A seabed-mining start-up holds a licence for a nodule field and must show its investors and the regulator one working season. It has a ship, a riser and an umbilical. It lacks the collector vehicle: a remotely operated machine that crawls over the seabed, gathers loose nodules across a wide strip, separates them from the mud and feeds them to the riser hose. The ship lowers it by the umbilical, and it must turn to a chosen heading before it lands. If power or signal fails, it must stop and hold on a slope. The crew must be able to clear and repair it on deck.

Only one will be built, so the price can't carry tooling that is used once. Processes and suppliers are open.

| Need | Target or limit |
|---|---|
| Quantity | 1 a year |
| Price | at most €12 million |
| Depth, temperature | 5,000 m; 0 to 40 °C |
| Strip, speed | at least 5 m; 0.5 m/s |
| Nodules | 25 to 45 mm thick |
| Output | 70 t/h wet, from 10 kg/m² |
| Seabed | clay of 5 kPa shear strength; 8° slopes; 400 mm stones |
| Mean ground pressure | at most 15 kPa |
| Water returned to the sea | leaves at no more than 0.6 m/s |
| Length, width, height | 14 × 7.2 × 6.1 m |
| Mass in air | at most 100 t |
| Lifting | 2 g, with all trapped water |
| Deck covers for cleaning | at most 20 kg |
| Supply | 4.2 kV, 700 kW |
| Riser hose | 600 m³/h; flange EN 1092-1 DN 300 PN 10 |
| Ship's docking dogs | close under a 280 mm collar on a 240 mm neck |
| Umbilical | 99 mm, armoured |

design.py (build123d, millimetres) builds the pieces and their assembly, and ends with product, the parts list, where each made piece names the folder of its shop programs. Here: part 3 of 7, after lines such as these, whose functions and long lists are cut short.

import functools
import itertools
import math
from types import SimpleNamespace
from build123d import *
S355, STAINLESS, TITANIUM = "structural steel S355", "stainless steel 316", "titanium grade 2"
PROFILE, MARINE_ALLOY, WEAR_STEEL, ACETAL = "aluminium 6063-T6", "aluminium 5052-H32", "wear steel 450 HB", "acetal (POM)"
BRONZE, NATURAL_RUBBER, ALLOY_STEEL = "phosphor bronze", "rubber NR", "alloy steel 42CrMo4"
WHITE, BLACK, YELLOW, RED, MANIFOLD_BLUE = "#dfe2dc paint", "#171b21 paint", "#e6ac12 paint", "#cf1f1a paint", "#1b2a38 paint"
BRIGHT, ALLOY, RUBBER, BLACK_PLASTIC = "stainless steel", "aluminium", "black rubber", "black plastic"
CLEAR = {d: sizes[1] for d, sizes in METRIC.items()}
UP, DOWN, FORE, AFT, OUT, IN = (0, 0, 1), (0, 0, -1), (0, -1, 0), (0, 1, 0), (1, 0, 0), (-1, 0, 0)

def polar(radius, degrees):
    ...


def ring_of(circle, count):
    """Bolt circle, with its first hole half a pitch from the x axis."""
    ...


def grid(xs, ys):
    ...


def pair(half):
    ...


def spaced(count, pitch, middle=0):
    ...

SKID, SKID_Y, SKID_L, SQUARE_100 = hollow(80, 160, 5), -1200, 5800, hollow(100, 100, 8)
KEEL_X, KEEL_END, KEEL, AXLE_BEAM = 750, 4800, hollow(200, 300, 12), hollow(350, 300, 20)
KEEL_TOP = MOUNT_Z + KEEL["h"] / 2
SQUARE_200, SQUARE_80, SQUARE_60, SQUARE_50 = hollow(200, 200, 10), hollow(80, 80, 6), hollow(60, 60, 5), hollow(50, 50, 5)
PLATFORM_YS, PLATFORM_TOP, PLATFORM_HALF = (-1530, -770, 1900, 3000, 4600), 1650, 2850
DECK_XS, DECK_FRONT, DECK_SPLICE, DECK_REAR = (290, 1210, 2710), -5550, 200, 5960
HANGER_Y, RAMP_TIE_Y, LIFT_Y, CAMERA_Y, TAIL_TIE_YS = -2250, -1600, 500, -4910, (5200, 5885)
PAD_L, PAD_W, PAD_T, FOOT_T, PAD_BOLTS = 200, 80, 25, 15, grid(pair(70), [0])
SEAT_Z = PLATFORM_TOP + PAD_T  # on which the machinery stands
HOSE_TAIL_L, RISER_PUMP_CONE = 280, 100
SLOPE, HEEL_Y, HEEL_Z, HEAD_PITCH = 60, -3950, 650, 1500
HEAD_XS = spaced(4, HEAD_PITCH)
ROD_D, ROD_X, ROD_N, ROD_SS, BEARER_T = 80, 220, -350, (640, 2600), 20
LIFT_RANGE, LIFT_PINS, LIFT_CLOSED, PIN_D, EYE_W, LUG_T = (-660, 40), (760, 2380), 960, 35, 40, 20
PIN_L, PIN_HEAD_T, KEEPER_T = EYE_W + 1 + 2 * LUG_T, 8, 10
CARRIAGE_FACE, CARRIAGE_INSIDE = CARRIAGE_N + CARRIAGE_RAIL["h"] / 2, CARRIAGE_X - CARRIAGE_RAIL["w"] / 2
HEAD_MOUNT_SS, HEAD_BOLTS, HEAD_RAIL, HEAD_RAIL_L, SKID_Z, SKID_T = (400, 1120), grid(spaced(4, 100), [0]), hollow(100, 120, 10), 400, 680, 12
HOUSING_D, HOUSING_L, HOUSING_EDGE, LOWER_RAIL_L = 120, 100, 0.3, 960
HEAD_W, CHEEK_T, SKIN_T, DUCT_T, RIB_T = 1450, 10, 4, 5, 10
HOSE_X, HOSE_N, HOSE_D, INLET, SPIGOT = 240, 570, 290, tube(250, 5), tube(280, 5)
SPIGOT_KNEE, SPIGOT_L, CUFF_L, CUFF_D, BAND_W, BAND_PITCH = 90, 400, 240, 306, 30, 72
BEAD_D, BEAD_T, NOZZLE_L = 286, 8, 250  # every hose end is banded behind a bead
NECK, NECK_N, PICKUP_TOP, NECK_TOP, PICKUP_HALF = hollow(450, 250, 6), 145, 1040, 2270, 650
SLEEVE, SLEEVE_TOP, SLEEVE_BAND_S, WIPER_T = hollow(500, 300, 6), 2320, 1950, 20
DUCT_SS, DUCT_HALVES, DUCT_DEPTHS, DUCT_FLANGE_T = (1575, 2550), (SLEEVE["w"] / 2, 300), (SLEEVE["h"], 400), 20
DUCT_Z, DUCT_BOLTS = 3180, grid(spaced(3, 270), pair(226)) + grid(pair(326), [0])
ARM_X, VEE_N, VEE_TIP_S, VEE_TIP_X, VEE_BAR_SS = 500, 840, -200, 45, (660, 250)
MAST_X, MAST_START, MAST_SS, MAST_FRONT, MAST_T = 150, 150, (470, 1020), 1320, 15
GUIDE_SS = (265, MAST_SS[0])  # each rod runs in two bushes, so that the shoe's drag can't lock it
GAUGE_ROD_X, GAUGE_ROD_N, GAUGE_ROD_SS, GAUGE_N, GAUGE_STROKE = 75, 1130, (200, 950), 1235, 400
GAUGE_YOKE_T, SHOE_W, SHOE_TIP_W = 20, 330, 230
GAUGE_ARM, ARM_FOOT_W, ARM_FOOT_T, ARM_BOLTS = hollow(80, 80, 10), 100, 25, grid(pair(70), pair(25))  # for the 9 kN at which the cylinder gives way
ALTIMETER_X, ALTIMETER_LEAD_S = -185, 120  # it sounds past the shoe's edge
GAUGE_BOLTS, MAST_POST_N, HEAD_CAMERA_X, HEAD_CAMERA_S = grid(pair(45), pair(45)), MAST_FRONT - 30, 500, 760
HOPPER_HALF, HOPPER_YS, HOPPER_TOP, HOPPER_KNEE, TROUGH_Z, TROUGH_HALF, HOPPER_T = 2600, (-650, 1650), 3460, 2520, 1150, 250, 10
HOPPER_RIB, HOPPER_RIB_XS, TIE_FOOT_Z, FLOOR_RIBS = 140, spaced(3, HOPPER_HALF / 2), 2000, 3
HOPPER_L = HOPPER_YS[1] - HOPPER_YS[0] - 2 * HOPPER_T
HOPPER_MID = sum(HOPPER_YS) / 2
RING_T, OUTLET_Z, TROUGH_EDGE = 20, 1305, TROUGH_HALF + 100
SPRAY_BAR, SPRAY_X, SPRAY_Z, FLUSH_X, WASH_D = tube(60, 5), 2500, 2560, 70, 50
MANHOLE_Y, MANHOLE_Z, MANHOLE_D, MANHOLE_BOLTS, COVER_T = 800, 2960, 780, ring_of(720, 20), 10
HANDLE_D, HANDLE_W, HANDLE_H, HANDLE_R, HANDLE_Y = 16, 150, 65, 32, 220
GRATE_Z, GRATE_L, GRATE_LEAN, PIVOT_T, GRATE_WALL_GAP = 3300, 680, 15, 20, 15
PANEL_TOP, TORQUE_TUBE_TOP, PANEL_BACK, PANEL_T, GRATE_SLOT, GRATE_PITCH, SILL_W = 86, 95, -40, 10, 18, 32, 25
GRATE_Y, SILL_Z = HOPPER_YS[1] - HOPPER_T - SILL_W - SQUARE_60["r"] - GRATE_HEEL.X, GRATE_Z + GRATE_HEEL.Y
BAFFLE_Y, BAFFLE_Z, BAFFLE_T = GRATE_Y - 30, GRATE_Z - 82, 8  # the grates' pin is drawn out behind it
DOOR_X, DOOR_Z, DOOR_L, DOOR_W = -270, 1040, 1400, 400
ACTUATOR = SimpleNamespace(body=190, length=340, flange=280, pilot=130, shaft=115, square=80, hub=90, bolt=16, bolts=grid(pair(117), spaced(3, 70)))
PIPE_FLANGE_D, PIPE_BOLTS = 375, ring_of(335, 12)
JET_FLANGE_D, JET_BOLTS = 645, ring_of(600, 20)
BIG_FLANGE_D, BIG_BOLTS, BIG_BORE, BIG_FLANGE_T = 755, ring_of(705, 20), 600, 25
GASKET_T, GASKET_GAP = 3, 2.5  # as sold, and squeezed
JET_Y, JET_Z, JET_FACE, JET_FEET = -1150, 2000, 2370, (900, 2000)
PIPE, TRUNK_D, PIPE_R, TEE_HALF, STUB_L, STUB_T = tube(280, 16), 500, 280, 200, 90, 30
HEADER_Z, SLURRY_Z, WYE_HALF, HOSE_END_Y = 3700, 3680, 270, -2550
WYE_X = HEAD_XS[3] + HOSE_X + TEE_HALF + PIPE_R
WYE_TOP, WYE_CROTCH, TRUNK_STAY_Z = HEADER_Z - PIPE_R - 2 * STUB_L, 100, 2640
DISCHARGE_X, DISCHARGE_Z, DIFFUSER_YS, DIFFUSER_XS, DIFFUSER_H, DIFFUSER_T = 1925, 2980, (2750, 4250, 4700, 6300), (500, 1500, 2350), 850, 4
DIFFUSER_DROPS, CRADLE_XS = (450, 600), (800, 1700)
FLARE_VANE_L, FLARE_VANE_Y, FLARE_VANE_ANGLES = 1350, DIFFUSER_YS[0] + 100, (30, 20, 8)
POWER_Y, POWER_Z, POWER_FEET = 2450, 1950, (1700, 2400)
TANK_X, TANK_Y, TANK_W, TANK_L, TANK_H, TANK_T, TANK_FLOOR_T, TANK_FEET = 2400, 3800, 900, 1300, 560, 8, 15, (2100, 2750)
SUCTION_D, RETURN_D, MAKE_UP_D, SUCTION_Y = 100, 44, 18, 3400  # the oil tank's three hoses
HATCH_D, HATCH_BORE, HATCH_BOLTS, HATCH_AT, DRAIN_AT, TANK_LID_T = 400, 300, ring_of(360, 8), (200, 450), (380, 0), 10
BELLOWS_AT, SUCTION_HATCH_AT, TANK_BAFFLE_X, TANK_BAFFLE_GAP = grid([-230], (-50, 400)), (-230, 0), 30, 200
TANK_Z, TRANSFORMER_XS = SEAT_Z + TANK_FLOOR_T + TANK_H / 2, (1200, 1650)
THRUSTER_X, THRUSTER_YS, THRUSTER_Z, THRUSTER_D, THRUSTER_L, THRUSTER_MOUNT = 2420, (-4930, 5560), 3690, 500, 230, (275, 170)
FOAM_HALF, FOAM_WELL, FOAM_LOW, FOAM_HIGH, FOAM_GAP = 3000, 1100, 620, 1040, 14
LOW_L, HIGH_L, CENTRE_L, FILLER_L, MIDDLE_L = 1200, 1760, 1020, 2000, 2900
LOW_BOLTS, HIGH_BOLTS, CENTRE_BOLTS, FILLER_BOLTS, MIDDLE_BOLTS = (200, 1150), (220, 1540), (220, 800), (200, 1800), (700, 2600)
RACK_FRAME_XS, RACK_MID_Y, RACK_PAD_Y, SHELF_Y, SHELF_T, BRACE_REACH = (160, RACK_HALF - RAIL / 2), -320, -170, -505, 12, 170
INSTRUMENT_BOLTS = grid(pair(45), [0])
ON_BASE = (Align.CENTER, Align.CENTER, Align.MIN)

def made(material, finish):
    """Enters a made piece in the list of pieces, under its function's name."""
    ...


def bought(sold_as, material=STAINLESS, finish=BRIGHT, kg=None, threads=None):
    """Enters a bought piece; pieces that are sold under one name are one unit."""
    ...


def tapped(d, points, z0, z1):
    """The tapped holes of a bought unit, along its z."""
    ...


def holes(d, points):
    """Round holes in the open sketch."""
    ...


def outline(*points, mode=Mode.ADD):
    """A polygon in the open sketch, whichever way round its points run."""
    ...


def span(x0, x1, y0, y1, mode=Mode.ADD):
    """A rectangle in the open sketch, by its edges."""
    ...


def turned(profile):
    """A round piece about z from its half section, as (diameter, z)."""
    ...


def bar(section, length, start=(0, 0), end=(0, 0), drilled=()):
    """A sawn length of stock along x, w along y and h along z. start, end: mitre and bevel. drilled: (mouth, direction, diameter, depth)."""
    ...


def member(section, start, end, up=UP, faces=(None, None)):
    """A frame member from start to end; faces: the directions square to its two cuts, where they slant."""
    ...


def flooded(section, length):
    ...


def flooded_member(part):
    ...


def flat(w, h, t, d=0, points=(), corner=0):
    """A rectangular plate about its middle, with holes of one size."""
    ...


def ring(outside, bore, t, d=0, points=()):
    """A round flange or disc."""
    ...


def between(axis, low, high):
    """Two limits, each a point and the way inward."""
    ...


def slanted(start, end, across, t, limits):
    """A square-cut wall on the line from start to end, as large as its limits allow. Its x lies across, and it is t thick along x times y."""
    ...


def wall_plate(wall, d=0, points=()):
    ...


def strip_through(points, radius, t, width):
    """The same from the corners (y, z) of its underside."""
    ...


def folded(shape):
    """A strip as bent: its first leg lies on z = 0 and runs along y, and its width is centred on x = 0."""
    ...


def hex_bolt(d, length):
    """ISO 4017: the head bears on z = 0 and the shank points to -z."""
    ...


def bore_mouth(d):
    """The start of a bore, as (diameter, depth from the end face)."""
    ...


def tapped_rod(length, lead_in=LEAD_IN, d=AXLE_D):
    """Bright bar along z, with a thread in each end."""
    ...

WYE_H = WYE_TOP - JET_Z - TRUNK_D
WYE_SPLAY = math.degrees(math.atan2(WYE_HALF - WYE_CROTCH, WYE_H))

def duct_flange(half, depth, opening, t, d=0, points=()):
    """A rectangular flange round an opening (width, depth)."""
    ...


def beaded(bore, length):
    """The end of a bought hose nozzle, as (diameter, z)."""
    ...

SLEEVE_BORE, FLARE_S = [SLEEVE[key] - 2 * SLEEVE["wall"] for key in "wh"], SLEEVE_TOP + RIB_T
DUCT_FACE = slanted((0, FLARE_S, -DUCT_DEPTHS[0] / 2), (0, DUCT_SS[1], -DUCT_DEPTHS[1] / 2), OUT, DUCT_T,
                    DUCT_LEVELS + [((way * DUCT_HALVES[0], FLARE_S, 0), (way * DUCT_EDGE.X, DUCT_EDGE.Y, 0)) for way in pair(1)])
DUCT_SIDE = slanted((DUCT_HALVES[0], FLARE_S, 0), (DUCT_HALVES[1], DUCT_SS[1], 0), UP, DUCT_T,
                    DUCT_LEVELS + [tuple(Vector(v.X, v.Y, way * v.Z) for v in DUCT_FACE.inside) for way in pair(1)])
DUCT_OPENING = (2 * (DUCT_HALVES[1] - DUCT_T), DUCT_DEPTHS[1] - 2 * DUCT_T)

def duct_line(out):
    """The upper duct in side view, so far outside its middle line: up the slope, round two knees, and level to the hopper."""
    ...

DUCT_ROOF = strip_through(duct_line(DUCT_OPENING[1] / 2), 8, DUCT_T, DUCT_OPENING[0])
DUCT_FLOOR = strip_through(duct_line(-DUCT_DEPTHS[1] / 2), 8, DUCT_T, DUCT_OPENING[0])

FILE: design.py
@made(S355, BLACK)
def make_duct_band():
    return duct_flange(DUCT_HALVES[0] + 30, DUCT_DEPTHS[0] + 60, (SLEEVE["w"] + 0.4, SLEEVE["h"] + 0.4), RIB_T)


@made(NATURAL_RUBBER, RUBBER)
def make_neck_wiper():
    """Bonded round the top of the neck, it sweeps the sleeve and keeps nodules out of the gap"""
    with BuildPart() as wiper:
        with BuildSketch():
            RectangleRounded(*[size - 0.6 for size in SLEEVE_BORE], 6)
            RectangleRounded(NECK["w"] + 0.1, NECK["h"] + 0.1, NECK["r"], mode=Mode.SUBTRACT)
        extrude(amount=WIPER_T)
    return wiper.part


@made(S355, BLACK)
def make_duct_face():
    return wall_plate(DUCT_FACE)


@made(S355, BLACK)
def make_duct_side():
    return wall_plate(DUCT_SIDE)


@made(S355, BLACK)
def make_duct_flange():
    return duct_flange(DUCT_HALVES[1] + 50, DUCT_DEPTHS[1] + 100, DUCT_OPENING, DUCT_FLANGE_T, CLEAR[12], DUCT_BOLTS)


@made(S355, BLACK)
def make_tapped_duct_flange():
    return duct_flange(DUCT_HALVES[1] + 50, DUCT_DEPTHS[1] + 100, DUCT_OPENING, DUCT_FLANGE_T, 12, DUCT_BOLTS)


@made(S355, BLACK)
def make_duct_cheek():
    with BuildPart() as cheek:
        with BuildSketch():
            outline(*duct_line(DUCT_DEPTHS[1] / 2 + 8), *duct_line(-DUCT_DEPTHS[1] / 2 - 8)[::-1])
        extrude(amount=DUCT_T)
    return cheek.part


@made(S355, BLACK)
def make_duct_roof():
    return folded(DUCT_ROOF)


@made(S355, BLACK)
def make_duct_floor():
    return folded(DUCT_FLOOR)


# ---------------------------------------------------------------- Height gauges

ARM_FOOT_N, VEE_FACE = CARRIAGE_FACE + BEARER_T, VEE_N + SQUARE_80["h"] / 2
VEE_TOP_S = HEAD_MOUNT_SS[1] - SQUARE_80["w"] / 2
VEE_LEG = member(SQUARE_80, (VEE_TIP_X, VEE_TIP_S, VEE_N), (ARM_X, VEE_TOP_S, VEE_N), faces=(AFT, AFT))
VEE_LEAN = (ARM_X - VEE_TIP_X) / (VEE_TOP_S - VEE_TIP_S)


def vee_bar(s):
    half = VEE_TIP_X + VEE_LEAN * (s - VEE_TIP_S) - SQUARE_80["w"] / 2 * math.hypot(1, VEE_LEAN)
    return member(SQUARE_80, (-half, s, VEE_N), (half, s, VEE_N), faces=((1, VEE_LEAN, 0), (1, -VEE_LEAN, 0)))


VEE_BARS = [vee_bar(s) for s in VEE_BAR_SS]
SHOE_LINE = [(GAUGE_ROD_SS[0] - MAST_T, 1300), (10, 1300), (-130, 1185), (-270, 900)]
GAUGE_SHOE = strip_through(SHOE_LINE, 25, MAST_T, SHOE_W)  # thick enough for the 9 kN at which its cylinder gives way


@made(S355, WHITE)
def make_gauge_arm():
    return bar(GAUGE_ARM, VEE_FACE - ARM_FOOT_N - ARM_FOOT_T)


@made(S355, WHITE)
def make_gauge_arm_foot():
    return flat(PAD_L, ARM_FOOT_W, ARM_FOOT_T, CLEAR[16], ARM_BOLTS, 10)


@made(S355, WHITE)
def make_vee_leg():
    return flooded_member(VEE_LEG)


@made(S355, WHITE)
def make_vee_upper_bar():
    return flooded_member(VEE_BARS[0])


@made(S355, WHITE)
def make_vee_lower_bar():
    return flooded_member(VEE_BARS[1])


@made(S355, WHITE)
def make_vee_tip():
    return flat(190, 90, 10, corner=10)


@made(S355, WHITE)
def make_mast_rail():
    return bar(SQUARE_60, MAST_SS[1] - MAST_START)


@made(S355, WHITE)
def make_mast_post():
    return flooded(SQUARE_50, MAST_SS[1] - MAST_SS[0] - MAST_T)


@made(S355, WHITE)
def make_mast_short_post():
    return flooded(SQUARE_50, GUIDE_SS[1] - GUIDE_SS[0] - MAST_T)


@made(S355, WHITE)
def make_mast_guide_plate():
    with BuildPart() as plate:
        with BuildSketch():
            span(*pair(MAST_X + 35), VEE_FACE + SQUARE_60["h"], MAST_FRONT)
            holes(HOUSING_D + 0.3, grid(pair(GAUGE_ROD_X), [GAUGE_ROD_N]))
            with Locations((0, 1000), (0, 1255)):
                SlotOverall(200, 70, mode=Mode.SUBTRACT)
        extrude(amount=MAST_T)
    return plate.part


@made(S355, WHITE)
def make_mast_top_plate():
    with BuildPart() as plate:
        with BuildSketch():
            span(*pair(MAST_X + 35), VEE_FACE, MAST_FRONT)
            holes(50, grid(pair(GAUGE_ROD_X), [GAUGE_ROD_N]))  # the spanner's way to the yoke
            holes(36, [(0, GAUGE_N)])
            holes(12, [(x, GAUGE_N + y) for x, y in GAUGE_BOLTS])
            with Locations((0, 1005)):
                SlotOverall(240, 110, mode=Mode.SUBTRACT)
        extrude(amount=MAST_T)
    return plate.part


@made(S355, WHITE)
def make_camera_arm():
    with BuildPart() as arm:
        with BuildSketch():
            half, root = SQUARE_50["w"] / 2, MAST_X + SQUARE_50["w"] / 2 - HEAD_CAMERA_X
            Circle(70)
            outline((root, -half), (0, -70), (0, 70), (root, half))
            holes(CLEAR[10], [(y, x) for x, y in INSTRUMENT_BOLTS])
        extrude(amount=SHELF_T)
    return arm.part


@made(STAINLESS, BRIGHT)
def make_gauge_rod():
    return tapped_rod(GAUGE_ROD_SS[1] - GAUGE_ROD_SS[0])

@made(STAINLESS, BRIGHT)
def make_gauge_yoke():
    with BuildPart() as plate:
        with BuildSketch() as face:
            outline((-115, GAUGE_ROD_N - 40), (115, GAUGE_ROD_N - 40), (115, GAUGE_ROD_N + 40), (30, GAUGE_N + 30), (-30, GAUGE_N + 30), (-115, GAUGE_ROD_N + 40))
            fillet(face.vertices(), 15)
            holes(CLEAR[20], grid(pair(GAUGE_ROD_X), [GAUGE_ROD_N]))
            holes(16, [(0, GAUGE_N)])
        extrude(amount=GAUGE_YOKE_T)
    return plate.part


@made(S355, WHITE)
def make_gauge_foot():
    with BuildPart() as plate:
        with BuildSketch() as face:
            span(*pair(SHOE_W / 2 + 10), GAUGE_ROD_N - 65, MAST_FRONT - 5)
            fillet(face.vertices(), 10)
            with Locations((ALTIMETER_X / 2, GAUGE_ROD_N)):
                SlotCenterToCenter(-ALTIMETER_X, 130)
            holes(CLEAR[20], grid(pair(GAUGE_ROD_X), [GAUGE_ROD_N]))
            holes(CLEAR[10], [(ALTIMETER_X + x, GAUGE_ROD_N) for x, _ in INSTRUMENT_BOLTS])
        extrude(amount=MAST_T)
    return plate.part


@made(S355, WHITE)
def make_gauge_shoe():
    """It narrows along its second leg."""
    rise, taper = GAUGE_SHOE.radius + GAUGE_SHOE.t, GAUGE_SHOE.legs[1]
    with BuildPart() as shoe:
        add(folded(GAUGE_SHOE))
        with BuildSketch(Plane(Pos(0, GAUGE_SHOE.legs[0], rise) * Rot(GAUGE_SHOE.turns[0], 0, 0) * Pos(0, 0, -rise))):
            for way in pair(0.5):
                outline((way * SHOE_W, 0), (way * SHOE_TIP_W, taper), (way * SHOE_TIP_W, 4 * taper), (way * SHOE_W, 4 * taper))
        extrude(amount=2 * taper, mode=Mode.SUBTRACT)
    return shoe.part


# The block on its head cuts the supply to 64 bar (8 kN). If the shoe is pressed on the deck or a rock, the rod runs in at 72 bar (9 kN), even with the valves shut
GAUGE_CYLINDER = "subsea hydraulic cylinder 40/25 x 400, front flange, with stroke encoder and a block with 64 bar reducer, load-holding valves and 72 bar cross-port relief valves"
GAUGE_TIP = GAUGE_ROD_SS[1] - MAST_SS[1] - MAST_T


@bought(GAUGE_CYLINDER, "steel", RED, 16)
def make_gauge_cylinder_barrel():
    with BuildPart() as barrel:
        add(turned([(25.1, 0), (84, 0), (84, 80), (66, 90), (66, 450), (100, 480), (100, 670), (0, 670), (0, 520), (40, 520), (40, 470 - GAUGE_STROKE), (25.1, 470 - GAUGE_STROKE)]))
        with BuildSketch():
            RectangleRounded(125, 125, 15)
            holes(CLEAR[12], GAUGE_BOLTS)
            holes(25.1, [(0, 0)])
        extrude(amount=MAST_T)
        with Locations((0, -65, 590)):
            Box(60, 50, 110)
    return barrel.part


@bought(GAUGE_CYLINDER, "steel, hard chromed", "chrome", 2.5, [{"male": True, "d": 16, "pitch": 2, "from": [0, 0, GAUGE_TIP + GAUGE_YOKE_T], "to": [0, 0, GAUGE_TIP]}])
def make_gauge_cylinder_rod():
    return turned([(0, GAUGE_TIP), (16, GAUGE_TIP), (16, GAUGE_TIP + GAUGE_YOKE_T), (25, GAUGE_TIP + GAUGE_YOKE_T), (25, 470), (39.9, 470), (39.9, 520), (0, 520)])


# ---------------------------------------------------------------- Hopper

def hopper_upper_wall(openings):
    """One half of an end wall's upper part."""
    with BuildPart() as plate:
        with BuildSketch():
            span(0, HOPPER_HALF, HOPPER_KNEE, HOPPER_TOP)
            add(openings, mode=Mode.SUBTRACT)
        extrude(amount=HOPPER_T)
    return plate.part


@made(S355, BLACK)
def make_hopper_front_wall():
    with BuildSketch() as inlets:
        with Locations(*grid(HEAD_XS[2:], [DUCT_Z])):
            RectangleRounded(*DUCT_OPENING, 5)
        with Locations((SPRAY_X, SPRAY_Z)):
            Circle(WASH_D / 2)
    return hopper_upper_wall(inlets.sketch)


@made(S355, BLACK)
def make_hopper_rear_wall():
    with BuildSketch() as outlet:
        with Locations((DISCHARGE_X, DISCHARGE_Z)):
            Circle(BIG_BORE / 2)
    return hopper_upper_wall(outlet.sketch)


HOPPER_SOLE = KEEL_TOP + PAD_T + FOOT_T
HOPPER_SLOPE = (HOPPER_KNEE - TROUGH_Z) / (HOPPER_HALF - TROUGH_HALF)
PIPE_BORE = PIPE["d"] - 2 * PIPE["wall"]


def hopper_lower_wall(opening, x):
    """One half of an end wall's lower part. It stands on the keel, and reaches below the floor to carry the floor's ribs."""
    with BuildPart() as plate:
        with BuildSketch():
            leg, skirt = KEEL_X + 90, HOPPER_RIB * math.hypot(1, HOPPER_SLOPE) + 15
            outline((0, HOPPER_KNEE), (HOPPER_HALF, HOPPER_KNEE), (HOPPER_HALF, HOPPER_KNEE - skirt), (leg, TROUGH_Z + HOPPER_SLOPE * (leg - TROUGH_HALF) - skirt),
                    (leg, HOPPER_SOLE), (KEEL_X - 90, HOPPER_SOLE), (TROUGH_EDGE + 60, TROUGH_Z - 15), (0, TROUGH_Z - 15))
            holes(opening, [(x, OUTLET_Z)])
        extrude(amount=HOPPER_T)
    return plate.part


@made(S355, BLACK)
def make_hopper_flush_wall():
    """Two hoses from the jet pumps blow through it, and sweep the nodules along the trough."""
    return hopper_lower_wall(WASH_D, FLUSH_X)


@made(S355, BLACK)
def make_hopper_outlet_wall():
    return hopper_lower_wall(PIPE_BORE, 0)


HOPPER_FLOOR = slanted((TROUGH_HALF, 0, TROUGH_Z), (HOPPER_HALF, 0, HOPPER_KNEE), FORE, HOPPER_T,
                       [((0, 0, TROUGH_Z), UP), ((HOPPER_HALF - HOPPER_T, 0, 0), IN)] + between(AFT, *pair(HOPPER_L / 4)))
FLOOR_L = max(y for _, y in HOPPER_FLOOR.points)


@made(S355, BLACK)
def make_hopper_floor():
    return wall_plate(HOPPER_FLOOR)


@made(S355, BLACK)
def make_hopper_trough():
    with BuildPart() as plate:
        with BuildSketch():
            Rectangle(2 * TROUGH_EDGE, HOPPER_L)
            RectangleRounded(DOOR_W - 60, DOOR_L - 100, 30, mode=Mode.SUBTRACT)
        extrude(amount=HOPPER_T)
    return plate.part


@made(S355, BLACK)
def make_hopper_side():
    with BuildPart() as plate:
        with BuildSketch():
            span(HOPPER_YS[0] + HOPPER_T, HOPPER_YS[1] - HOPPER_T, HOPPER_KNEE - HOPPER_RIB, HOPPER_TOP)
            holes(BIG_BORE, [(MANHOLE_Y, MANHOLE_Z)])
            holes(ACTUATOR.pilot + 4, [(GRATE_Y, GRATE_Z)])
        extrude(amount=HOPPER_T)
    return plate.part


SPRAY_AIM = Vector(0, *polar(1, -40))
SPRAY_HOLES = [(Vector(x, 0, 0) + SPRAY_AIM * SPRAY_BAR["d"] / 2, -SPRAY_AIM, CLEAR[10], SPRAY_BAR["wall"] + 2) for x in spaced(10, HOPPER_L / 10, HOPPER_L / 2)]


@made(S355, BLACK)
def make_spray_bar():
    """The floor falls only 30 degrees, on which muddy nodules would lie: jet water washes them down it."""
    return bar(SPRAY_BAR, HOPPER_L, drilled=SPRAY_HOLES)


@made(S355, BLACK)
def make_grate_baffle():
    """It closes the way over the grate. It is slotted for a roof rib, and notched for the grate's end ribs."""
    with BuildPart() as plate:
        with BuildSketch():
            span(FOOT_T / 2, HOPPER_HALF - HOPPER_T, BAFFLE_Z, HOPPER_TOP)
            span(*spaced(2, FOOT_T + 0.4, HOPPER_RIB_XS[2]), HOPPER_TOP - HOPPER_RIB, HOPPER_TOP, mode=Mode.SUBTRACT)
            for edges in ((0, GRATE_ENDS[0] + 20), (GRATE_ENDS[1] - 10, HOPPER_HALF)):
                span(*edges, BAFFLE_Z, GRATE_Z + ACTUATOR.hub + 5, mode=Mode.SUBTRACT)
        extrude(amount=BAFFLE_T)
    return plate.part


@made(S355, BLACK)
def make_hopper_roof():
    return flat(HOPPER_HALF / 2, HOPPER_YS[1] - HOPPER_YS[0], HOPPER_T, 42, [(0, 0)])  # the hole lets the air out at launch


# Ribs hold the hopper's walls against the discharge pumps' suction, and against the water in it when it leaves the sea
HOPPER_INSIDE = spaced(2, HOPPER_L, HOPPER_MID)


@made(S355, BLACK)
def make_hopper_tie():
    with BuildPart() as plate:
        with BuildSketch():
            span(*HOPPER_INSIDE, TIE_FOOT_Z, HOPPER_KNEE)
            span(*spaced(2, HOPPER_L - 2 * HOPPER_RIB, HOPPER_MID), TIE_FOOT_Z, HOPPER_KNEE - HOPPER_RIB, mode=Mode.SUBTRACT)
        extrude(amount=FOOT_T)
    return plate.part


def roof_rib(bearing=False):
    with BuildPart() as plate:
        with BuildSketch():
            span(*HOPPER_INSIDE, HOPPER_TOP - HOPPER_RIB, HOPPER_TOP)
            span(HOPPER_INSIDE[0], HOPPER_INSIDE[0] + HOPPER_RIB, HOPPER_KNEE, HOPPER_TOP)
            if bearing:
                front, sole = GRATE_Y - ACTUATOR.hub, SILL_Z - 30
                outline((front, HOPPER_TOP), (front, GRATE_Z), (GRATE_Y + 120, sole), (HOPPER_INSIDE[1], sole), (HOPPER_INSIDE[1], HOPPER_TOP))
                holes(PIN_D + 0.3, [(GRATE_Y, GRATE_Z)])
        extrude(amount=FOOT_T)
    return plate.part


@made(S355, BLACK)
def make_hopper_roof_rib():
    return roof_rib()


@made(S355, BLACK)
def make_hopper_centre_rib():
    """Its web carries the inner pivot of both grates, and closes the way between them."""
    return roof_rib(True)


@made(S355, BLACK)
def make_grate_sill():
    """The flow presses the grate's lower bar onto it, so that the actuator holds nothing while the grate is shut."""
    return flat(HOPPER_HALF - HOPPER_T - FOOT_T / 2, SILL_W, RING_T)


@made(S355, BLACK)
def make_hopper_floor_rib():
    """It runs under the floor from end wall to end wall."""
    return flat(HOPPER_L, HOPPER_RIB, FOOT_T)


@made(S355, BLACK)
def make_big_flange():
    return ring(BIG_FLANGE_D, BIG_BORE, BIG_FLANGE_T, 24, BIG_BOLTS)


@bought(f"full-face gasket DN 600 PN 6, EPDM, {GASKET_T} mm", "rubber EPDM", RUBBER)
def make_big_gasket():
    return ring(BIG_FLANGE_D, BIG_BORE + 10, GASKET_T, CLEAR[24], BIG_BOLTS)


@made(S355, BLACK)
def make_manhole_ring():
    return ring(MANHOLE_D, BIG_BORE, RING_T, 12, MANHOLE_BOLTS)


@bought(f"manhole gasket {MANHOLE_D} x {BIG_BORE}, EPDM, {GASKET_T} mm", "rubber EPDM", RUBBER)
def make_manhole_gasket():
    return ring(MANHOLE_D, BIG_BORE, GASKET_T, CLEAR[12], MANHOLE_BOLTS)


@made(MARINE_ALLOY, BLACK)
def make_manhole_cover():
    """At 13 kg, one man lifts it off by its two handles."""
    return ring(MANHOLE_D, 0, COVER_T, CLEAR[12], MANHOLE_BOLTS)


@made(MARINE_ALLOY, BLACK)
def make_cover_handle():
    with BuildPart() as handle:
        with BuildLine():
            FilletPolyline(*[(way * HANDLE_W / 2, 0, z) for way, z in ((-1, 0), (-1, HANDLE_H), (1, HANDLE_H), (1, 0))], radius=HANDLE_R)
        with BuildSketch(Plane((-HANDLE_W / 2, 0, 0))):
            Circle(HANDLE_D / 2)
        sweep()
    return handle.part


@made(S355, BLACK)
def make_outlet_flange():
    return ring(PIPE_FLANGE_D, PIPE_BORE, PAD_T, 16, PIPE_BOLTS)


DOOR_DROP = TROUGH_Z - HOPPER_T - DOOR_Z  # from the trough's underside to the door's hinge


def pivot_plate(driven=False, wing=0, t=RING_T):
    """For an actuator or a pin. wing: how far its edge runs on under the trough."""
    half = ACTUATOR.flange / 2 if driven else 85
    with BuildPart() as plate:
        with BuildSketch():
            span(*pair(half), *pair(DOOR_DROP))
            if wing:
                outline((half, -DOOR_DROP), (wing, -DOOR_DROP), (wing, 40 - DOOR_DROP), (half, DOOR_DROP))
            holes(ACTUATOR.pilot + 0.4 if driven else PIN_D + 0.3, [(0, 0)])
            if driven:
                holes(ACTUATOR.bolt, ACTUATOR.bolts)
        extrude(amount=t)
    return plate.part


@made(S355, BLACK)
def make_grate_actuator_plate():
    return pivot_plate(True, t=PAD_T)


@made(S355, BLACK)
def make_door_actuator_plate():
    """It spans the trough, and so leads the door's torque into both floors."""
    return pivot_plate(True, TROUGH_EDGE - DOOR_X)


@made(S355, BLACK)
def make_pivot_plate():
    return pivot_plate()


PIVOT_GRIP = PIN_L - RING_T - PIVOT_T  # what lies between a pivot plate and the pin's keeper, beside the rib
SPACER_D, SPACER_BORE = 60, PIN_D + 0.4
END_PLAY = 6  # how far a drive rib may float along its actuator's square

# Each discharge pump has its own grate, between the centre rib and a side wall. Blinded, it takes the pump's whole 40 kPa on its pivots and the sill.
# The pin in the centre rib sets it endwise, 15 clear of the welded wall, which is less than its slots
GRATE_ENDS = ((PIN_L - 1) / 2, HOPPER_HALF - HOPPER_T - GRATE_WALL_GAP - PIVOT_T)
GRATE_W, GRATE_BUSH_D, GRATE_BUSH_FLANGE = GRATE_ENDS[1] - GRATE_ENDS[0], 45, GRATE_ENDS[0] - PIVOT_T - FOOT_T / 2 - 0.5


def pivot_rib(points, bore=0):
    """The end rib of a grate or the door: on the actuator's square, or with a bore for a pin."""
    with BuildPart() as rib:
        with BuildSketch():
            Circle(ACTUATOR.hub)
            outline(*points)
            if bore:
                holes(bore, [(0, 0)])
            else:
                Rectangle(ACTUATOR.square + 0.3, ACTUATOR.square + 0.3, mode=Mode.SUBTRACT)
        extrude(amount=PIVOT_T)
    return rib.part


GRATE_RIB = [(0, -ACTUATOR.hub), (TORQUE_TUBE_TOP + SQUARE_100["w"], PANEL_BACK - PANEL_T), (GRATE_L, PANEL_BACK - PANEL_T),
             (GRATE_L, PANEL_BACK + SQUARE_60["h"] - SQUARE_60["wall"]), (0, ACTUATOR.hub)]


@made(STAINLESS, BRIGHT)
def make_grate_drive_rib():
    return pivot_rib(GRATE_RIB)


@made(STAINLESS, BRIGHT)
def make_grate_pivot_rib():
    return pivot_rib(GRATE_RIB, GRATE_BUSH_D)


GRATE_BUSH = [(GRATE_BUSH_D - 2, 0), (GRATE_BUSH_D + 0.1, 2), (GRATE_BUSH_D + 0.1, PIVOT_T), (SPACER_D, PIVOT_T)]


@made(ACETAL, "white plastic")
def make_grate_bush():
    """Its flange bears on z = 0, and is shut in between the grate and the centre rib."""
    mouth = bore_mouth(SPACER_BORE)
    return turned([(d, depth - PIVOT_T) for d, depth in mouth[::-1] + GRATE_BUSH] + [(d, GRATE_BUSH_FLANGE - depth) for d, depth in [(SPACER_D, 0), *mouth]])


@made(STAINLESS, BRIGHT)
def make_grate_torque_tube():
    return flooded(SQUARE_100, GRATE_W)


@made(STAINLESS, BRIGHT)
def make_grate_bar():
    """Its flood holes, like the torque tube's, face away from the panel."""
    return flooded(SQUARE_60, GRATE_W)


@made(STAINLESS, BRIGHT)
def make_grate_panel():
    slots = (TORQUE_TUBE_TOP + SQUARE_100["w"], GRATE_L - SQUARE_60["w"])
    with BuildPart() as panel:
        with BuildSketch():
            span(*pair(GRATE_W / 2), PANEL_TOP, GRATE_L)
            with Locations(*grid(spaced(int(GRATE_W / GRATE_PITCH) - 1, GRATE_PITCH), [sum(slots) / 2])):
                SlotOverall(slots[1] - slots[0], GRATE_SLOT, rotation=90, mode=Mode.SUBTRACT)
        extrude(amount=PANEL_T)
    return panel.part


DOOR_UNDER = DOOR_DROP - HOPPER_T - 1
DOOR_RIB = [(0, -ACTUATOR.hub), (60 - DOOR_X, -25), (DOOR_W / 2 - DOOR_X, DOOR_UNDER - 20), (DOOR_W / 2 - DOOR_X, DOOR_UNDER), (0, DOOR_UNDER)]


@made(STAINLESS, BRIGHT)
def make_door_drive_rib():
    return pivot_rib(DOOR_RIB)


@made(STAINLESS, BRIGHT)
def make_door_pivot_rib():
    return pivot_rib(DOOR_RIB, PIN_D + 0.3)


@made(STAINLESS, BRIGHT)
def make_dump_door():
    return flat(DOOR_W, DOOR_L, HOPPER_T)


@made(STAINLESS, BRIGHT)
def make_door_bar():
    """A torque tube: it holds the door's far end shut."""
    return flooded(SQUARE_100, DOOR_L - 2 * PIVOT_T)


def actuator_body():
    bore, chamber, length = ACTUATOR.shaft + 0.1, ACTUATOR.body - 20, ACTUATOR.length
    with BuildPart() as body:
        add(turned([(bore, -RING_T), (ACTUATOR.pilot, -RING_T), (ACTUATOR.pilot, 0), (ACTUATOR.body, 0), (ACTUATOR.body, length), (0, length), (0, length - 20),
                    (chamber, length - 20), (chamber, 40), (bore, 40)]))
        with BuildSketch():
            RectangleRounded(ACTUATOR.flange, ACTUATOR.body, 10)
            holes(CLEAR[ACTUATOR.bolt], ACTUATOR.bolts)
            holes(bore, [(0, 0)])
        extrude(amount=RING_T)
    return body.part


def actuator_shaft(reach):
    """reach: the length of its square."""
    piston, end = ACTUATOR.body - 20.1, ACTUATOR.length - 20.1
    with BuildPart() as shaft:
        add(turned([(0, -RING_T), (ACTUATOR.shaft, -RING_T), (ACTUATOR.shaft, 40.1), (piston, 40.1), (piston, end), (0, end)]))
        with BuildSketch(Plane.XY.offset(-RING_T)):
            Rectangle(ACTUATOR.square, ACTUATOR.square)
        extrude(amount=-reach)
    return shaft.part


# Swung against the full flow, a grate asks 0.7 kN m when clean and 4.5 when half blinded; past that its pump is slowed first
GRATE_ACTUATOR = "helical hydraulic rotary actuator, 8 kN m, long shaft, with holding valves and angle encoder"
# When the vehicle leaves the sea, the water in the hopper turns the door with 2.8 kN m, and twice that in a swell
DOOR_ACTUATOR = "helical hydraulic rotary actuator, 8 kN m, with holding valves and angle encoder"


@bought(GRATE_ACTUATOR, "steel", BLACK, 32)
def make_grate_actuator_body():
    return actuator_body()


@bought(GRATE_ACTUATOR, "steel", "steel", 47)
def make_grate_actuator_shaft():
    return actuator_shaft(PAD_T - RING_T + HOPPER_T + GRATE_WALL_GAP + PIVOT_T + END_PLAY)


@bought(DOOR_ACTUATOR, "steel", RED, 32)
def make_door_actuator_body():
    return actuator_body()


@bought(DOOR_ACTUATOR, "steel", "steel", 46)
def make_door_actuator_shaft():
    return actuator_shaft(PIVOT_T + HOPPER_T + 2 * END_PLAY)


@made(ACETAL, "white plastic")
def make_pivot_spacer():
    return ring(SPACER_D, SPACER_BORE, PIVOT_GRIP - 1)


# ---------------------------------------------------------------- Pumps

def pump_casing(bore, length, flange, bolts=(), d=0):
    """An in-line pump along z: a flanged tube, and the oil-filled motor bulb on three vanes. Its impeller runs at the top."""
    bulb, top = 0.55 * bore, length - 260
    with BuildPart() as casing:
        add(turned([(bore, 0), (flange, 0), (flange, STUB_T), (bore + 40, STUB_T), (bore + 40, length - STUB_T), (flange, length - STUB_T), (flange, length), (bore, length)]))
        with Locations((0, 0, top / 2 + 60)):
            with PolarLocations(0, 3, 90):
                Box(bore / 2 + 10, 20, top / 2, align=(Align.MIN, Align.CENTER, Align.CENTER))
        add(turned([(0, 40), (bulb / 2, 70), (bulb, 180), (bulb, top), (0, top)]))
        add(turned([(0, top - 110), (110, top - 110), (110, top - 80), (60.1, top - 80), (60.1, top), (0, top)]), mode=Mode.SUBTRACT)
        if bolts:
            with Locations(*[(x, y, z) for x, y in bolts for z in (STUB_T / 2, length - STUB_T / 2)]):
                Cylinder(d / 2, STUB_T, mode=Mode.SUBTRACT)
    return casing.part


def screw_blades(hub, tip, count, chord, pitch):
    """Flat blades round z, set at an angle of pitch."""
    with BuildPart() as blade:
        with BuildSketch(Plane.XY.rotated((pitch, 0, 0))) as face:
            outline((hub * 0.6, -chord / 4), (tip * 0.93, -chord / 2), (tip * 0.99, 0), (tip * 0.93, chord / 2), (hub * 0.6, chord / 4))
        extrude(amount=4, both=True)
    return [Rot(0, 0, 360 * k / count) * blade.part for k in range(count)]


def pump_rotor(bore, length):
    """Impeller, shaft and thrust collar; the motor's windings and bearings are inside the bought unit."""
    bulb, top = 0.55 * bore, length - 260
    with BuildPart() as rotor:
        add(turned([(0, top - 109.9), (100, top - 109.9), (100, top - 80.1), (60, top - 80.1), (60, top + 1), (bulb * 0.7, top + 1),
                    (bulb * 0.7, top + 150), (bulb * 0.3, top + 220), (0, top + 230)]))
        with Locations((0, 0, top + 80)):
            add(screw_blades(bulb * 0.35, bore / 2 - 4, 4, bore * 0.33, 25))
    return rotor.part


def machine_feet(zs, reach, drop, body):
    """Two foot bars under a machine whose axis is z and whose up is y, each with a bolt hole at both ends."""
    with BuildPart() as feet:
        for z in zs:
            with Locations((0, PAD_T / 2 - drop, z)):
                Box(2 * reach + 100, PAD_T, 100)
            with BuildSketch(Plane.XY.offset(z - 10)):
                outline((60 - reach, PAD_T - drop), (reach - 60, PAD_T - drop), (body * 0.8, -body / 3), (-body * 0.8, -body / 3))
                Circle(body - 5, mode=Mode.SUBTRACT)
            extrude(amount=20)
        with Locations(*[Plane((x, -drop, z), z_dir=AFT) for x in pair(reach) for z in zs]):
            Cylinder(CLEAR[20] / 2, PAD_T, align=ON_BASE, mode=Mode.SUBTRACT)
    return feet.part


JET_PUMP = "subsea in-line jet pump DN 500 PN 6 with two outlet tappings, 2400 m3/h at 10 m, 90 kW 4.2 kV oil-filled motor, shaft seal and speed encoder"
JET_BORE, JET_L = 460, 1700


@bought(JET_PUMP, STAINLESS, BLACK, 1310, tapped(20, JET_BOLTS, JET_L, JET_L - STUB_T))
def make_jet_pump_casing():
    with BuildPart() as casing:
        add(pump_casing(JET_BORE, JET_L, JET_FLANGE_D, JET_BOLTS, 20))
        add(machine_feet([x - JET_FACE + JET_L for x in JET_FEET], JET_Y - PLATFORM_YS[0], JET_Z - SEAT_Z, JET_BORE / 2 + 20))
    return casing.part


@bought(JET_PUMP, STAINLESS, BRIGHT, 50)
def make_jet_pump_rotor():
    return pump_rotor(JET_BORE, JET_L)


DISCHARGE_PUMP = "subsea in-line discharge pump DN 600 PN 6, 3000 m3/h at 4 m, 55 kW 4.2 kV oil-filled motor, shaft seal and speed encoder"
DISCHARGE_GAP = BIG_FLANGE_T + GASKET_GAP
DISCHARGE_L = DIFFUSER_YS[0] - HOPPER_YS[1] - 2 * DISCHARGE_GAP


@bought(DISCHARGE_PUMP, STAINLESS, BLACK, 1010)
def make_discharge_pump_casing():
    return pump_casing(BIG_BORE, DISCHARGE_L, BIG_FLANGE_D, BIG_BOLTS, CLEAR[24])


@bought(DISCHARGE_PUMP, STAINLESS, BRIGHT, 70)
def make_discharge_pump_rotor():
    return pump_rotor(BIG_BORE, DISCHARGE_L)


RISER_PUMP = "subsea in-line slurry pump DN 250 PN 6, 600 m3/h at 35 m, 90 kW 4.2 kV oil-filled motor, shaft seal and speed encoder"
RISER_BORE, RISER_PUMP_L, RISER_FEET = 520, 1150, grid(pair(200), pair(POWER_Y - PLATFORM_YS[2]))


@bought(RISER_PUMP, STAINLESS, BLACK, 1180, tapped(16, PIPE_BOLTS, 0, PAD_T))
def make_riser_pump_casing():
    with BuildPart() as casing:
        with BuildSketch():
            RectangleRounded(500, 2 * (POWER_Y - PLATFORM_YS[2]) + 100, 30)
            holes(PIPE_BORE, [(0, 0)])
            holes(16, PIPE_BOLTS)
            holes(CLEAR[20], RISER_FEET)
        extrude(amount=PAD_T)
        with Locations((0, 0, PAD_T)):
            add(pump_casing(RISER_BORE, RISER_PUMP_L, RISER_BORE + 120))
        with Locations((0, 0, PAD_T + RISER_PUMP_L)):
            add(turned([(RISER_BORE, 0), (RISER_BORE + 40, 0), (SPIGOT["d"], RISER_PUMP_CONE), *beaded(PIPE_BORE, RISER_PUMP_CONE + CUFF_L), (PIPE_BORE, RISER_PUMP_CONE - 5)]))
    return casing.part


@bought(RISER_PUMP, STAINLESS, BRIGHT, 60)
def make_riser_pump_rotor():
    return pump_rotor(RISER_BORE, RISER_PUMP_L)


# ---------------------------------------------------------------- Pipework: PE100 pipe and butt-fusion fittings

def stub_flange(d, wall, flange, length, bolts, hole):
    with BuildPart() as stub:
        add(turned([(d - 2 * wall, 0), (flange, 0), (flange, STUB_T), (d, STUB_T), (d, length), (d - 2 * wall, length)]))
        with Locations(*bolts):
            Cylinder(hole / 2, STUB_T, align=ON_BASE, mode=Mode.SUBTRACT)
    return stub.part


def swept_bend(d, wall, radius):
    """From the origin along z, round to +x, with the bead of the fusion seam at each end and half way."""
    with BuildPart() as bend:
        with BuildSketch():
            Circle(d / 2)
            Circle(d / 2 - wall, mode=Mode.SUBTRACT)
        revolve(axis=Axis((radius, 0, 0), AFT), revolution_arc=90)
        for angle, z in ((0, 1), (45, -5), (90, -11)):
            with Locations(Pos(radius, 0, 0) * Rot(0, angle, 0) * Pos(-radius, 0, z)):
                add(ring(d + 8, d - wall, 10))
    return bend.part


TRUNK_WALL, TRUNK_STUB = 20, WYE_X - TRUNK_D - JET_FACE


@bought("PE100 flange 280, DN 250 PN 6, steel ring moulded in, with its face seal", "HDPE", BLACK_PLASTIC)
def make_pipe_flange():
    return stub_flange(PIPE["d"], PIPE["wall"], PIPE_FLANGE_D, STUB_L, PIPE_BOLTS, CLEAR[16])


@bought("PE100 flange 500, DN 500 PN 6, steel ring moulded in, with its face seal", "HDPE", BLACK_PLASTIC)
def make_trunk_flange():
    return stub_flange(TRUNK_D, TRUNK_WALL, JET_FLANGE_D, TRUNK_STUB, JET_BOLTS, CLEAR[20])


@bought("PE100 bend 280, 90 degrees", "HDPE", BLACK_PLASTIC)
def make_pipe_bend():
    return swept_bend(PIPE["d"], PIPE["wall"], PIPE_R)


@bought("PE100 bend 500, 90 degrees", "HDPE", BLACK_PLASTIC)
def make_trunk_bend():
    return swept_bend(TRUNK_D, TRUNK_WALL, TRUNK_D)


@bought("PE100 tee 280", "HDPE", BLACK_PLASTIC)
def make_pipe_tee():
    with BuildPart() as tee:
        for d, mode in ((PIPE["d"], Mode.ADD), (PIPE_BORE, Mode.SUBTRACT)):
            Cylinder(d / 2, 2 * TEE_HALF, rotation=(0, 90, 0), mode=mode)
            Cylinder(d / 2 - 0.5, PIPE_R, align=ON_BASE, mode=mode)
    return tee.part


@bought("PE100 reducing wye 500 / 2 x 280", "HDPE", BLACK_PLASTIC)
def make_pipe_wye():
    with BuildPart() as wye:
        for wall, mode in ((0, Mode.ADD), (PIPE["wall"], Mode.SUBTRACT)):
            Cone(TRUNK_D / 2 - wall, 110 - wall, WYE_H - 250 - wall, align=ON_BASE, mode=mode)
            for way in pair(1):
                with Locations(Pos(way * WYE_CROTCH, 0, 0) * Rot(0, way * WYE_SPLAY, 0)):
                    Cylinder(PIPE["d"] / 2 - wall, 3 * WYE_H, mode=mode)
                    if not wall:
                        add(turned([(0, 500), (PIPE["d"] + 50, 500), (PIPE["d"] + 50, 550), (PIPE["d"] - 2, 600), (0, 600)]))  # the branch's socket
        Box(2 * TRUNK_D, 2 * TRUNK_D, WYE_H, align=ON_BASE, mode=Mode.INTERSECT)
        add(ring(TRUNK_D + 30, TRUNK_D - 2 * TRUNK_WALL, 60))  # fusion collar
    return wye.part


@bought("PE100 hose nozzle 280, beaded, for butt fusion", "HDPE", BLACK_PLASTIC)
def make_hose_nozzle():
    return turned([(PIPE_BORE, 0), (PIPE["d"], 0), *beaded(PIPE_BORE, NOZZLE_L)])


@made("HDPE", BLACK_PLASTIC)
def make_header_pipe():
    return bar(PIPE, HEAD_PITCH)


@made("HDPE", BLACK_PLASTIC)
def make_outer_hose_pipe():
    return bar(PIPE, JET_Y - WYE_HALF - PIPE_R - HOSE_END_Y - NOZZLE_L)


@made("HDPE", BLACK_PLASTIC)
def make_inner_hose_pipe():
    return bar(PIPE, JET_Y + WYE_HALF - PIPE_R - HOSE_END_Y - NOZZLE_L)


@made("HDPE", BLACK_PLASTIC)
def make_suction_pipe():
    return bar(PIPE, POWER_Y - PIPE_R - STUB_L - HOPPER_YS[1] - PAD_T)


# ---------------------------------------------------------------- Diffusers

DIFFUSER_ZS = (DISCHARGE_Z - DIFFUSER_H / 2, DISCHARGE_Z + DIFFUSER_H / 2)
DIFFUSER_START = DIFFUSER_YS[0] + DIFFUSER_T
DIFFUSER_CELL = (DIFFUSER_XS[2] - DIFFUSER_XS[0] - 3 * DIFFUSER_T) / 2
DIFFUSER_ROOM = between(AFT, DIFFUSER_START, DIFFUSER_YS[1]) + between(UP, DIFFUSER_ZS[0] + DIFFUSER_T, DIFFUSER_ZS[1] - DIFFUSER_T)
FLARE_INNER = slanted((DIFFUSER_XS[1], DIFFUSER_START, 0), (DIFFUSER_XS[0], DIFFUSER_YS[1], 0), DOWN, DIFFUSER_T, DIFFUSER_ROOM)
FLARE_OUTER = slanted((DIFFUSER_XS[2], DIFFUSER_START, 0), (DIFFUSER_XS[2], DIFFUSER_YS[1], 0), UP, DIFFUSER_T, DIFFUSER_ROOM)


def diffuser_line(z, drop):
    return [(DIFFUSER_YS[1], z), (DIFFUSER_YS[2], z), (DIFFUSER_YS[3], z - drop)]


DIFFUSER_ROOF = strip_through(diffuser_line(DIFFUSER_ZS[1] - DIFFUSER_T, DIFFUSER_DROPS[0]), 6, DIFFUSER_T, DIFFUSER_CELL)
DIFFUSER_FLOOR = strip_through(diffuser_line(DIFFUSER_ZS[0], DIFFUSER_DROPS[1]), 6, DIFFUSER_T, DIFFUSER_CELL)


@made(S355, BLACK)
def make_diffuser_inlet():
    return flat(DIFFUSER_XS[2] - DIFFUSER_XS[1], DIFFUSER_H, DIFFUSER_T, BIG_BORE, [(0, 0)])


@made(S355, BLACK)
def make_flare_plate():
    with BuildPart() as plate:
        with BuildSketch():
            outline((DIFFUSER_XS[1], DIFFUSER_START), (DIFFUSER_XS[2], DIFFUSER_START), (DIFFUSER_XS[2], DIFFUSER_YS[1]), (DIFFUSER_XS[0], DIFFUSER_YS[1]))
        extrude(amount=DIFFUSER_T)
    return plate.part


@made(S355, BLACK)
def make_flare_inner_wall():
    return wall_plate(FLARE_INNER)


@made(S355, BLACK)
def make_flare_outer_wall():
    return wall_plate(FLARE_OUTER)


@made(S355, BLACK)
def make_flare_vane():
    """Three of them part the pump's jet into four passages that each widen by 12 degrees at most"""
    return flat(FLARE_VANE_L, DIFFUSER_H - 2 * DIFFUSER_T, DIFFUSER_T)


@made(S355, BLACK)
def make_diffuser_cheek():
    with BuildPart() as cheek:
        with BuildSketch():
            outline(*diffuser_line(DIFFUSER_ZS[0], DIFFUSER_DROPS[1] + 8), *diffuser_line(DIFFUSER_ZS[1] + 8, DIFFUSER_DROPS[0])[::-1])
        extrude(amount=DIFFUSER_T)
    return cheek.part


@made(S355, BLACK)
def make_diffuser_roof():
    return folded(DIFFUSER_ROOF)


@made(S355, BLACK)
def make_diffuser_floor():
    return folded(DIFFUSER_FLOOR)


@made(S355, BLACK)
def make_diffuser_cradle():
    with BuildPart() as plate:
        with BuildSketch():
            sole = SEAT_Z + FOOT_T
            outline((CRADLE_XS[0] - 50, sole), (CRADLE_XS[1] + 50, sole), (DIFFUSER_XS[2] - 50, DIFFUSER_ZS[0]), (DIFFUSER_XS[0] + 50, DIFFUSER_ZS[0]))
            holes(500, [(sum(CRADLE_XS) / 2 + 60, (sole + DIFFUSER_ZS[0]) / 2)])
        extrude(amount=12)
    return plate.part


# ---------------------------------------------------------------- Power units and thrusters

POWER_L, POWER_END = 1250, 2800


@bought("subsea hydraulic power unit: 160 kW 4.2 kV oil-filled motor with 250 bar piston pump", "steel", WHITE, 1300)
def make_power_unit():
    with BuildPart() as unit:
        add(turned([(0, -420), (240, -420), (240, -120), (340, -100), (340, 0), (500, 0), (500, 40), (450, 40), (450, POWER_L - 60), (500, POWER_L - 60), (500, POWER_L - 20),
                    (440, POWER_L), (0, POWER_L)]))
        add(machine_feet([x - POWER_END + POWER_L for x in POWER_FEET], POWER_Y - PLATFORM_YS[2], POWER_Z - SEAT_Z, 225))
    return unit.part


TANK_BOLTS = [(x - TANK_X, y - TANK_Y) for x, y in grid(TANK_FEET, PLATFORM_YS[3:])]


@made(S355, BLACK)
def make_tank_floor():
    with BuildPart() as plate:
        with BuildSketch():
            RectangleRounded(TANK_W + 30, TANK_L + 30, 10)
            with Locations(*[(x - TANK_X, 0) for x in TANK_FEET]):
                RectangleRounded(100, PLATFORM_YS[4] - PLATFORM_YS[3] + 100, 15)
            holes(CLEAR[20], TANK_BOLTS)
            holes(20, [DRAIN_AT])
        extrude(amount=TANK_FLOOR_T)
    return plate.part


@made(S355, BLACK)
def make_tank_side():
    return flat(TANK_L, TANK_H, TANK_T)


@made(S355, BLACK)
def make_tank_suction_side():
    return flat(TANK_L, TANK_H, TANK_T, SUCTION_D, [(SUCTION_Y - TANK_Y, POWER_Z - TANK_Z)])


@made(S355, BLACK)
def make_tank_front():
    return flat(TANK_W - 2 * TANK_T, TANK_H, TANK_T, HATCH_BORE, [SUCTION_HATCH_AT])


@made(S355, BLACK)
def make_tank_back():
    return flat(TANK_W - 2 * TANK_T, TANK_H, TANK_T, MAKE_UP_D, [(0, 0)])


@made(S355, BLACK)
def make_tank_lid():
    return flat(TANK_W + 30, TANK_L + 30, TANK_LID_T, HATCH_BORE, [HATCH_AT, *BELLOWS_AT], 10)

@made(S355, BLACK)
def make_tank_baffle():
    """It ties the lid to the floor, and leads the returning oil the long way to the suction"""
    return flat(TANK_L - 2 * TANK_T - TANK_BAFFLE_GAP, TANK_H, TANK_T)


@made(S355, BLACK)
def make_tank_hatch_ring():
    return ring(HATCH_D, HATCH_BORE, RING_T, 10, HATCH_BOLTS)


# A circuit's 680 litres lose 48 to depth, cold, air and the rods. Two of these and four canisters hold 98: filled to 75, they keep 27 in reserve, and 23 for warming
@bought(f"in-tank oil compensator, 25 litres, 0.4 bar, rolling diaphragm, with level sensor and 0.7 bar relief valve, on a {HATCH_D} mm flange with its O-ring", "aluminium", BLACK, 22)
def make_tank_compensator():
    can = HATCH_BORE - 10
    with BuildPart() as unit:
        add(ring(HATCH_D, 0, FOOT_T, CLEAR[10], HATCH_BOLTS))
        add(turned([(0, -540), (can - 20, -540), (can, -530), (can, 50), (can - 40, 70), (0, 70)]))
        with Locations(*[(x, y, 70) for x, y in ring_of(170, 6)]):
            Cylinder(12, 60, mode=Mode.SUBTRACT)  # the sea's way to the diaphragm
    return unit.part


FILTER_D, FILTER_H = 180, 170


@bought(f"tank-top return filter, 400 l/min, 10 micron, with bypass, filler and air bleed, on a {HATCH_D} mm cleaning cover with its O-ring", "aluminium", BLACK, 16)
def make_return_filter():
    with BuildPart() as unit:
        add(ring(HATCH_D, 0, FOOT_T, CLEAR[10], HATCH_BOLTS))
        add(turned([(0, -420), (130, -420), (150, -400), (150, 0), (FILTER_D, 0), (FILTER_D, FILTER_H - 20), (60, FILTER_H - 20), (60, FILTER_H), (0, FILTER_H)]))
    return unit.part


@bought(f"blind tank cleaning cover {HATCH_D} mm, with its O-ring", "aluminium", BLACK, 5)
def make_tank_hatch_cover():
    """It opens the suction side from the front, as the diffuser leaves no height to lift out a compensator."""
    return ring(HATCH_D, 0, FOOT_T, CLEAR[10], HATCH_BOLTS)


@bought("drain plug M20, stainless, with its bonded seal", kg=0.1, threads=[{"male": True, "d": 20, "pitch": 2.5, "from": [0, 0, 0], "to": [0, 0, -14]}])
def make_drain_plug():
    return hex_bolt(20, 14)


@bought("oil-filled valve pack, 9 proportional valves, 280 bar relief valve, 180 bar reducer for the cylinders, RS-485 driver and encoder inputs, 24 V 45 W", "aluminium", BLACK, 70)
def make_valve_pack():
    with BuildPart() as pack:
        with BuildSketch():
            RectangleRounded(PAD_L, 700, 10)
            holes(CLEAR[16], PAD_BOLTS)
        extrude(amount=FOOT_T)
        with BuildSketch(Plane.XY.offset(FOOT_T)):
            with Locations(*grid([0], pair(200))):
                RectangleRounded(280, 300, 20)
            Rectangle(80, 120)
        extrude(amount=170)
    return pack.part


TRANSFORMER_BOLTS = grid(pair((TRANSFORMER_XS[1] - TRANSFORMER_XS[0]) / 2), pair((TAIL_TIE_YS[1] - TAIL_TIE_YS[0]) / 2))


@bought("oil-filled junction box, 4.2 kV 800 kW, with switchgear, fibre splice tray and 24 V 60 A transformer supply with five 15 A breakers", "steel", "#232c52 paint", 900)
def make_junction_box():
    with BuildPart() as box:
        with BuildSketch():
            RectangleRounded(720, 790, 30)
            holes(CLEAR[20], TRANSFORMER_BOLTS)
        extrude(amount=PAD_T)
        with BuildSketch(Plane.XY.offset(PAD_T)):
            RectangleRounded(700, 590, 40)
        extrude(amount=560)
    return box.part


THRUSTER = "ducted hydraulic thruster 500, 5 kN, 40 kW, with shaft seal and speed encoder"


@bought(THRUSTER, "aluminium", YELLOW, 34)
def make_thruster_motor():
    """Its z is the way the nozzle points, its y is up."""
    rise, back = THRUSTER_MOUNT
    with BuildPart() as motor:
        add(turned([(0, -480), (110, -480), (150, -450), (150, -300), (180, -290), (180, -260), (130, -240), (100, -50), (30.1, -50), (30.1, -300), (90, -300), (90, -430), (0, -430)]))
        with Locations((0, rise / 2 + 20, -back)):
            Box(36, rise - 40, 110)
        with Locations((0, 0, -THRUSTER_L / 2 - 15)):
            for angle in (210, 330):
                with PolarLocations(THRUSTER_D / 4 + 20, 1, angle):
                    Box(THRUSTER_D / 2 - 40, 24, 30)
        with BuildSketch(Plane((0, rise, -back), x_dir=OUT, z_dir=FORE)):
            RectangleRounded(PAD_L, PAD_W, 10)
            holes(CLEAR[16], PAD_BOLTS)
        extrude(amount=FOOT_T)
    return motor.part


@bought(THRUSTER, "PA6", "#1c4f8f plastic", 11)
def make_thruster_nozzle():
    half = THRUSTER_L / 2
    return turned([(THRUSTER_D - 34, -half), (THRUSTER_D - 8, -half), (THRUSTER_D, 20 - half), (THRUSTER_D - 14, half), (THRUSTER_D - 34, half), (THRUSTER_D - 56, 20), (THRUSTER_D - 56, -50)])


@bought(THRUSTER, STAINLESS, BRIGHT, 13)
def make_thruster_propeller():
    with BuildPart() as propeller:
        add(turned([(0, -429), (89, -429), (89, -301), (30, -301), (30, -49), (96, -49), (96, 40), (50, 85), (0, 95)]))
        add(screw_blades(48, THRUSTER_D / 2 - 32, 3, 160, 28))
    return propeller.part


# ---------------------------------------------------------------- Buoyancy

SIDE_FOAM_X = (FOAM_HALF + FOAM_WELL) / 2
SIDE_FOAM_BOLTS, CENTRE_FOAM_BOLTS = [x - SIDE_FOAM_X for x in DECK_XS[1:]], pair(DECK_XS[0])
SIDE_FOAM_W, CENTRE_FOAM_W = FOAM_HALF - FOAM_WELL, 2 * FOAM_WELL


def foam_bolts(xs, ys):
    """Each line of inserts has its mirror image, so that a side block fits port and starboard."""
    return grid(sorted({*xs, *(-x for x in xs)}), ys)


def foam_module(width, length, height, xs, ys):
    sold_as = f"syntactic buoyancy module {width} x {length} x {height}, 560 kg/m3, rated 6000 m, with M20 inserts"
    return bought(sold_as, "epoxy with glass spheres", YELLOW, round(width * length * height * 560e-9), tapped(20, foam_bolts(xs, ys), 0, 60))


def foam_block(width, length, height, xs, ys):
    """From y = 0 on, with rounded edges, rows of grip grooves on top and round pockets beneath."""
    with BuildPart() as block:
        with Locations((0, length / 2, 0)):
            Box(width - FOAM_GAP, length - FOAM_GAP, height, align=ON_BASE)
        fillet(block.edges(), 25)
        with BuildSketch(Plane.XY.offset(height)):
            with Locations(*grid(spaced(3, width / 3.1), spaced(round(length / 380), 380, length / 2))):
                Rectangle(width / 3.8, 50)
        extrude(amount=-8, mode=Mode.SUBTRACT)
        with Locations(*grid(pair(width / 2 - 500), spaced(max(2, round(length / 800)), 700, length / 2))):
            Cylinder(50, 40, align=ON_BASE, mode=Mode.SUBTRACT)
        with Locations(*foam_bolts(xs, ys)):
            Cylinder(10, 60, align=ON_BASE, mode=Mode.SUBTRACT)
    return block.part


LOW_SIDE_FOAM = (SIDE_FOAM_W, LOW_L, FOAM_LOW, SIDE_FOAM_BOLTS, LOW_BOLTS)
LOW_CENTRE_FOAM = (CENTRE_FOAM_W, LOW_L, FOAM_LOW, CENTRE_FOAM_BOLTS, LOW_BOLTS)
HIGH_SIDE_FOAM = (SIDE_FOAM_W, HIGH_L, FOAM_HIGH, SIDE_FOAM_BOLTS, HIGH_BOLTS)
HIGH_CENTRE_FOAM = (CENTRE_FOAM_W, CENTRE_L, FOAM_HIGH, CENTRE_FOAM_BOLTS, CENTRE_BOLTS)
FILLER_FOAM = (SIDE_FOAM_W, FILLER_L, FOAM_HIGH, SIDE_FOAM_BOLTS, FILLER_BOLTS)
MIDDLE_FOAM = (SIDE_FOAM_W, MIDDLE_L, FOAM_HIGH, SIDE_FOAM_BOLTS, MIDDLE_BOLTS)


@foam_module(*LOW_SIDE_FOAM)
def make_low_side_float():
    return foam_block(*LOW_SIDE_FOAM)


@foam_module(*LOW_CENTRE_FOAM)
def make_low_centre_float():
    return foam_block(*LOW_CENTRE_FOAM)


@foam_module(*HIGH_SIDE_FOAM)
def make_high_side_float():
    return foam_block(*HIGH_SIDE_FOAM)


@foam_module(*HIGH_CENTRE_FOAM)
def make_high_centre_float():
    return foam_block(*HIGH_CENTRE_FOAM)


@foam_module(*FILLER_FOAM)
def make_trim_float():
    return foam_block(*FILLER_FOAM)


@foam_module(*MIDDLE_FOAM)
def make_middle_float():
    return foam_block(*MIDDLE_FOAM)
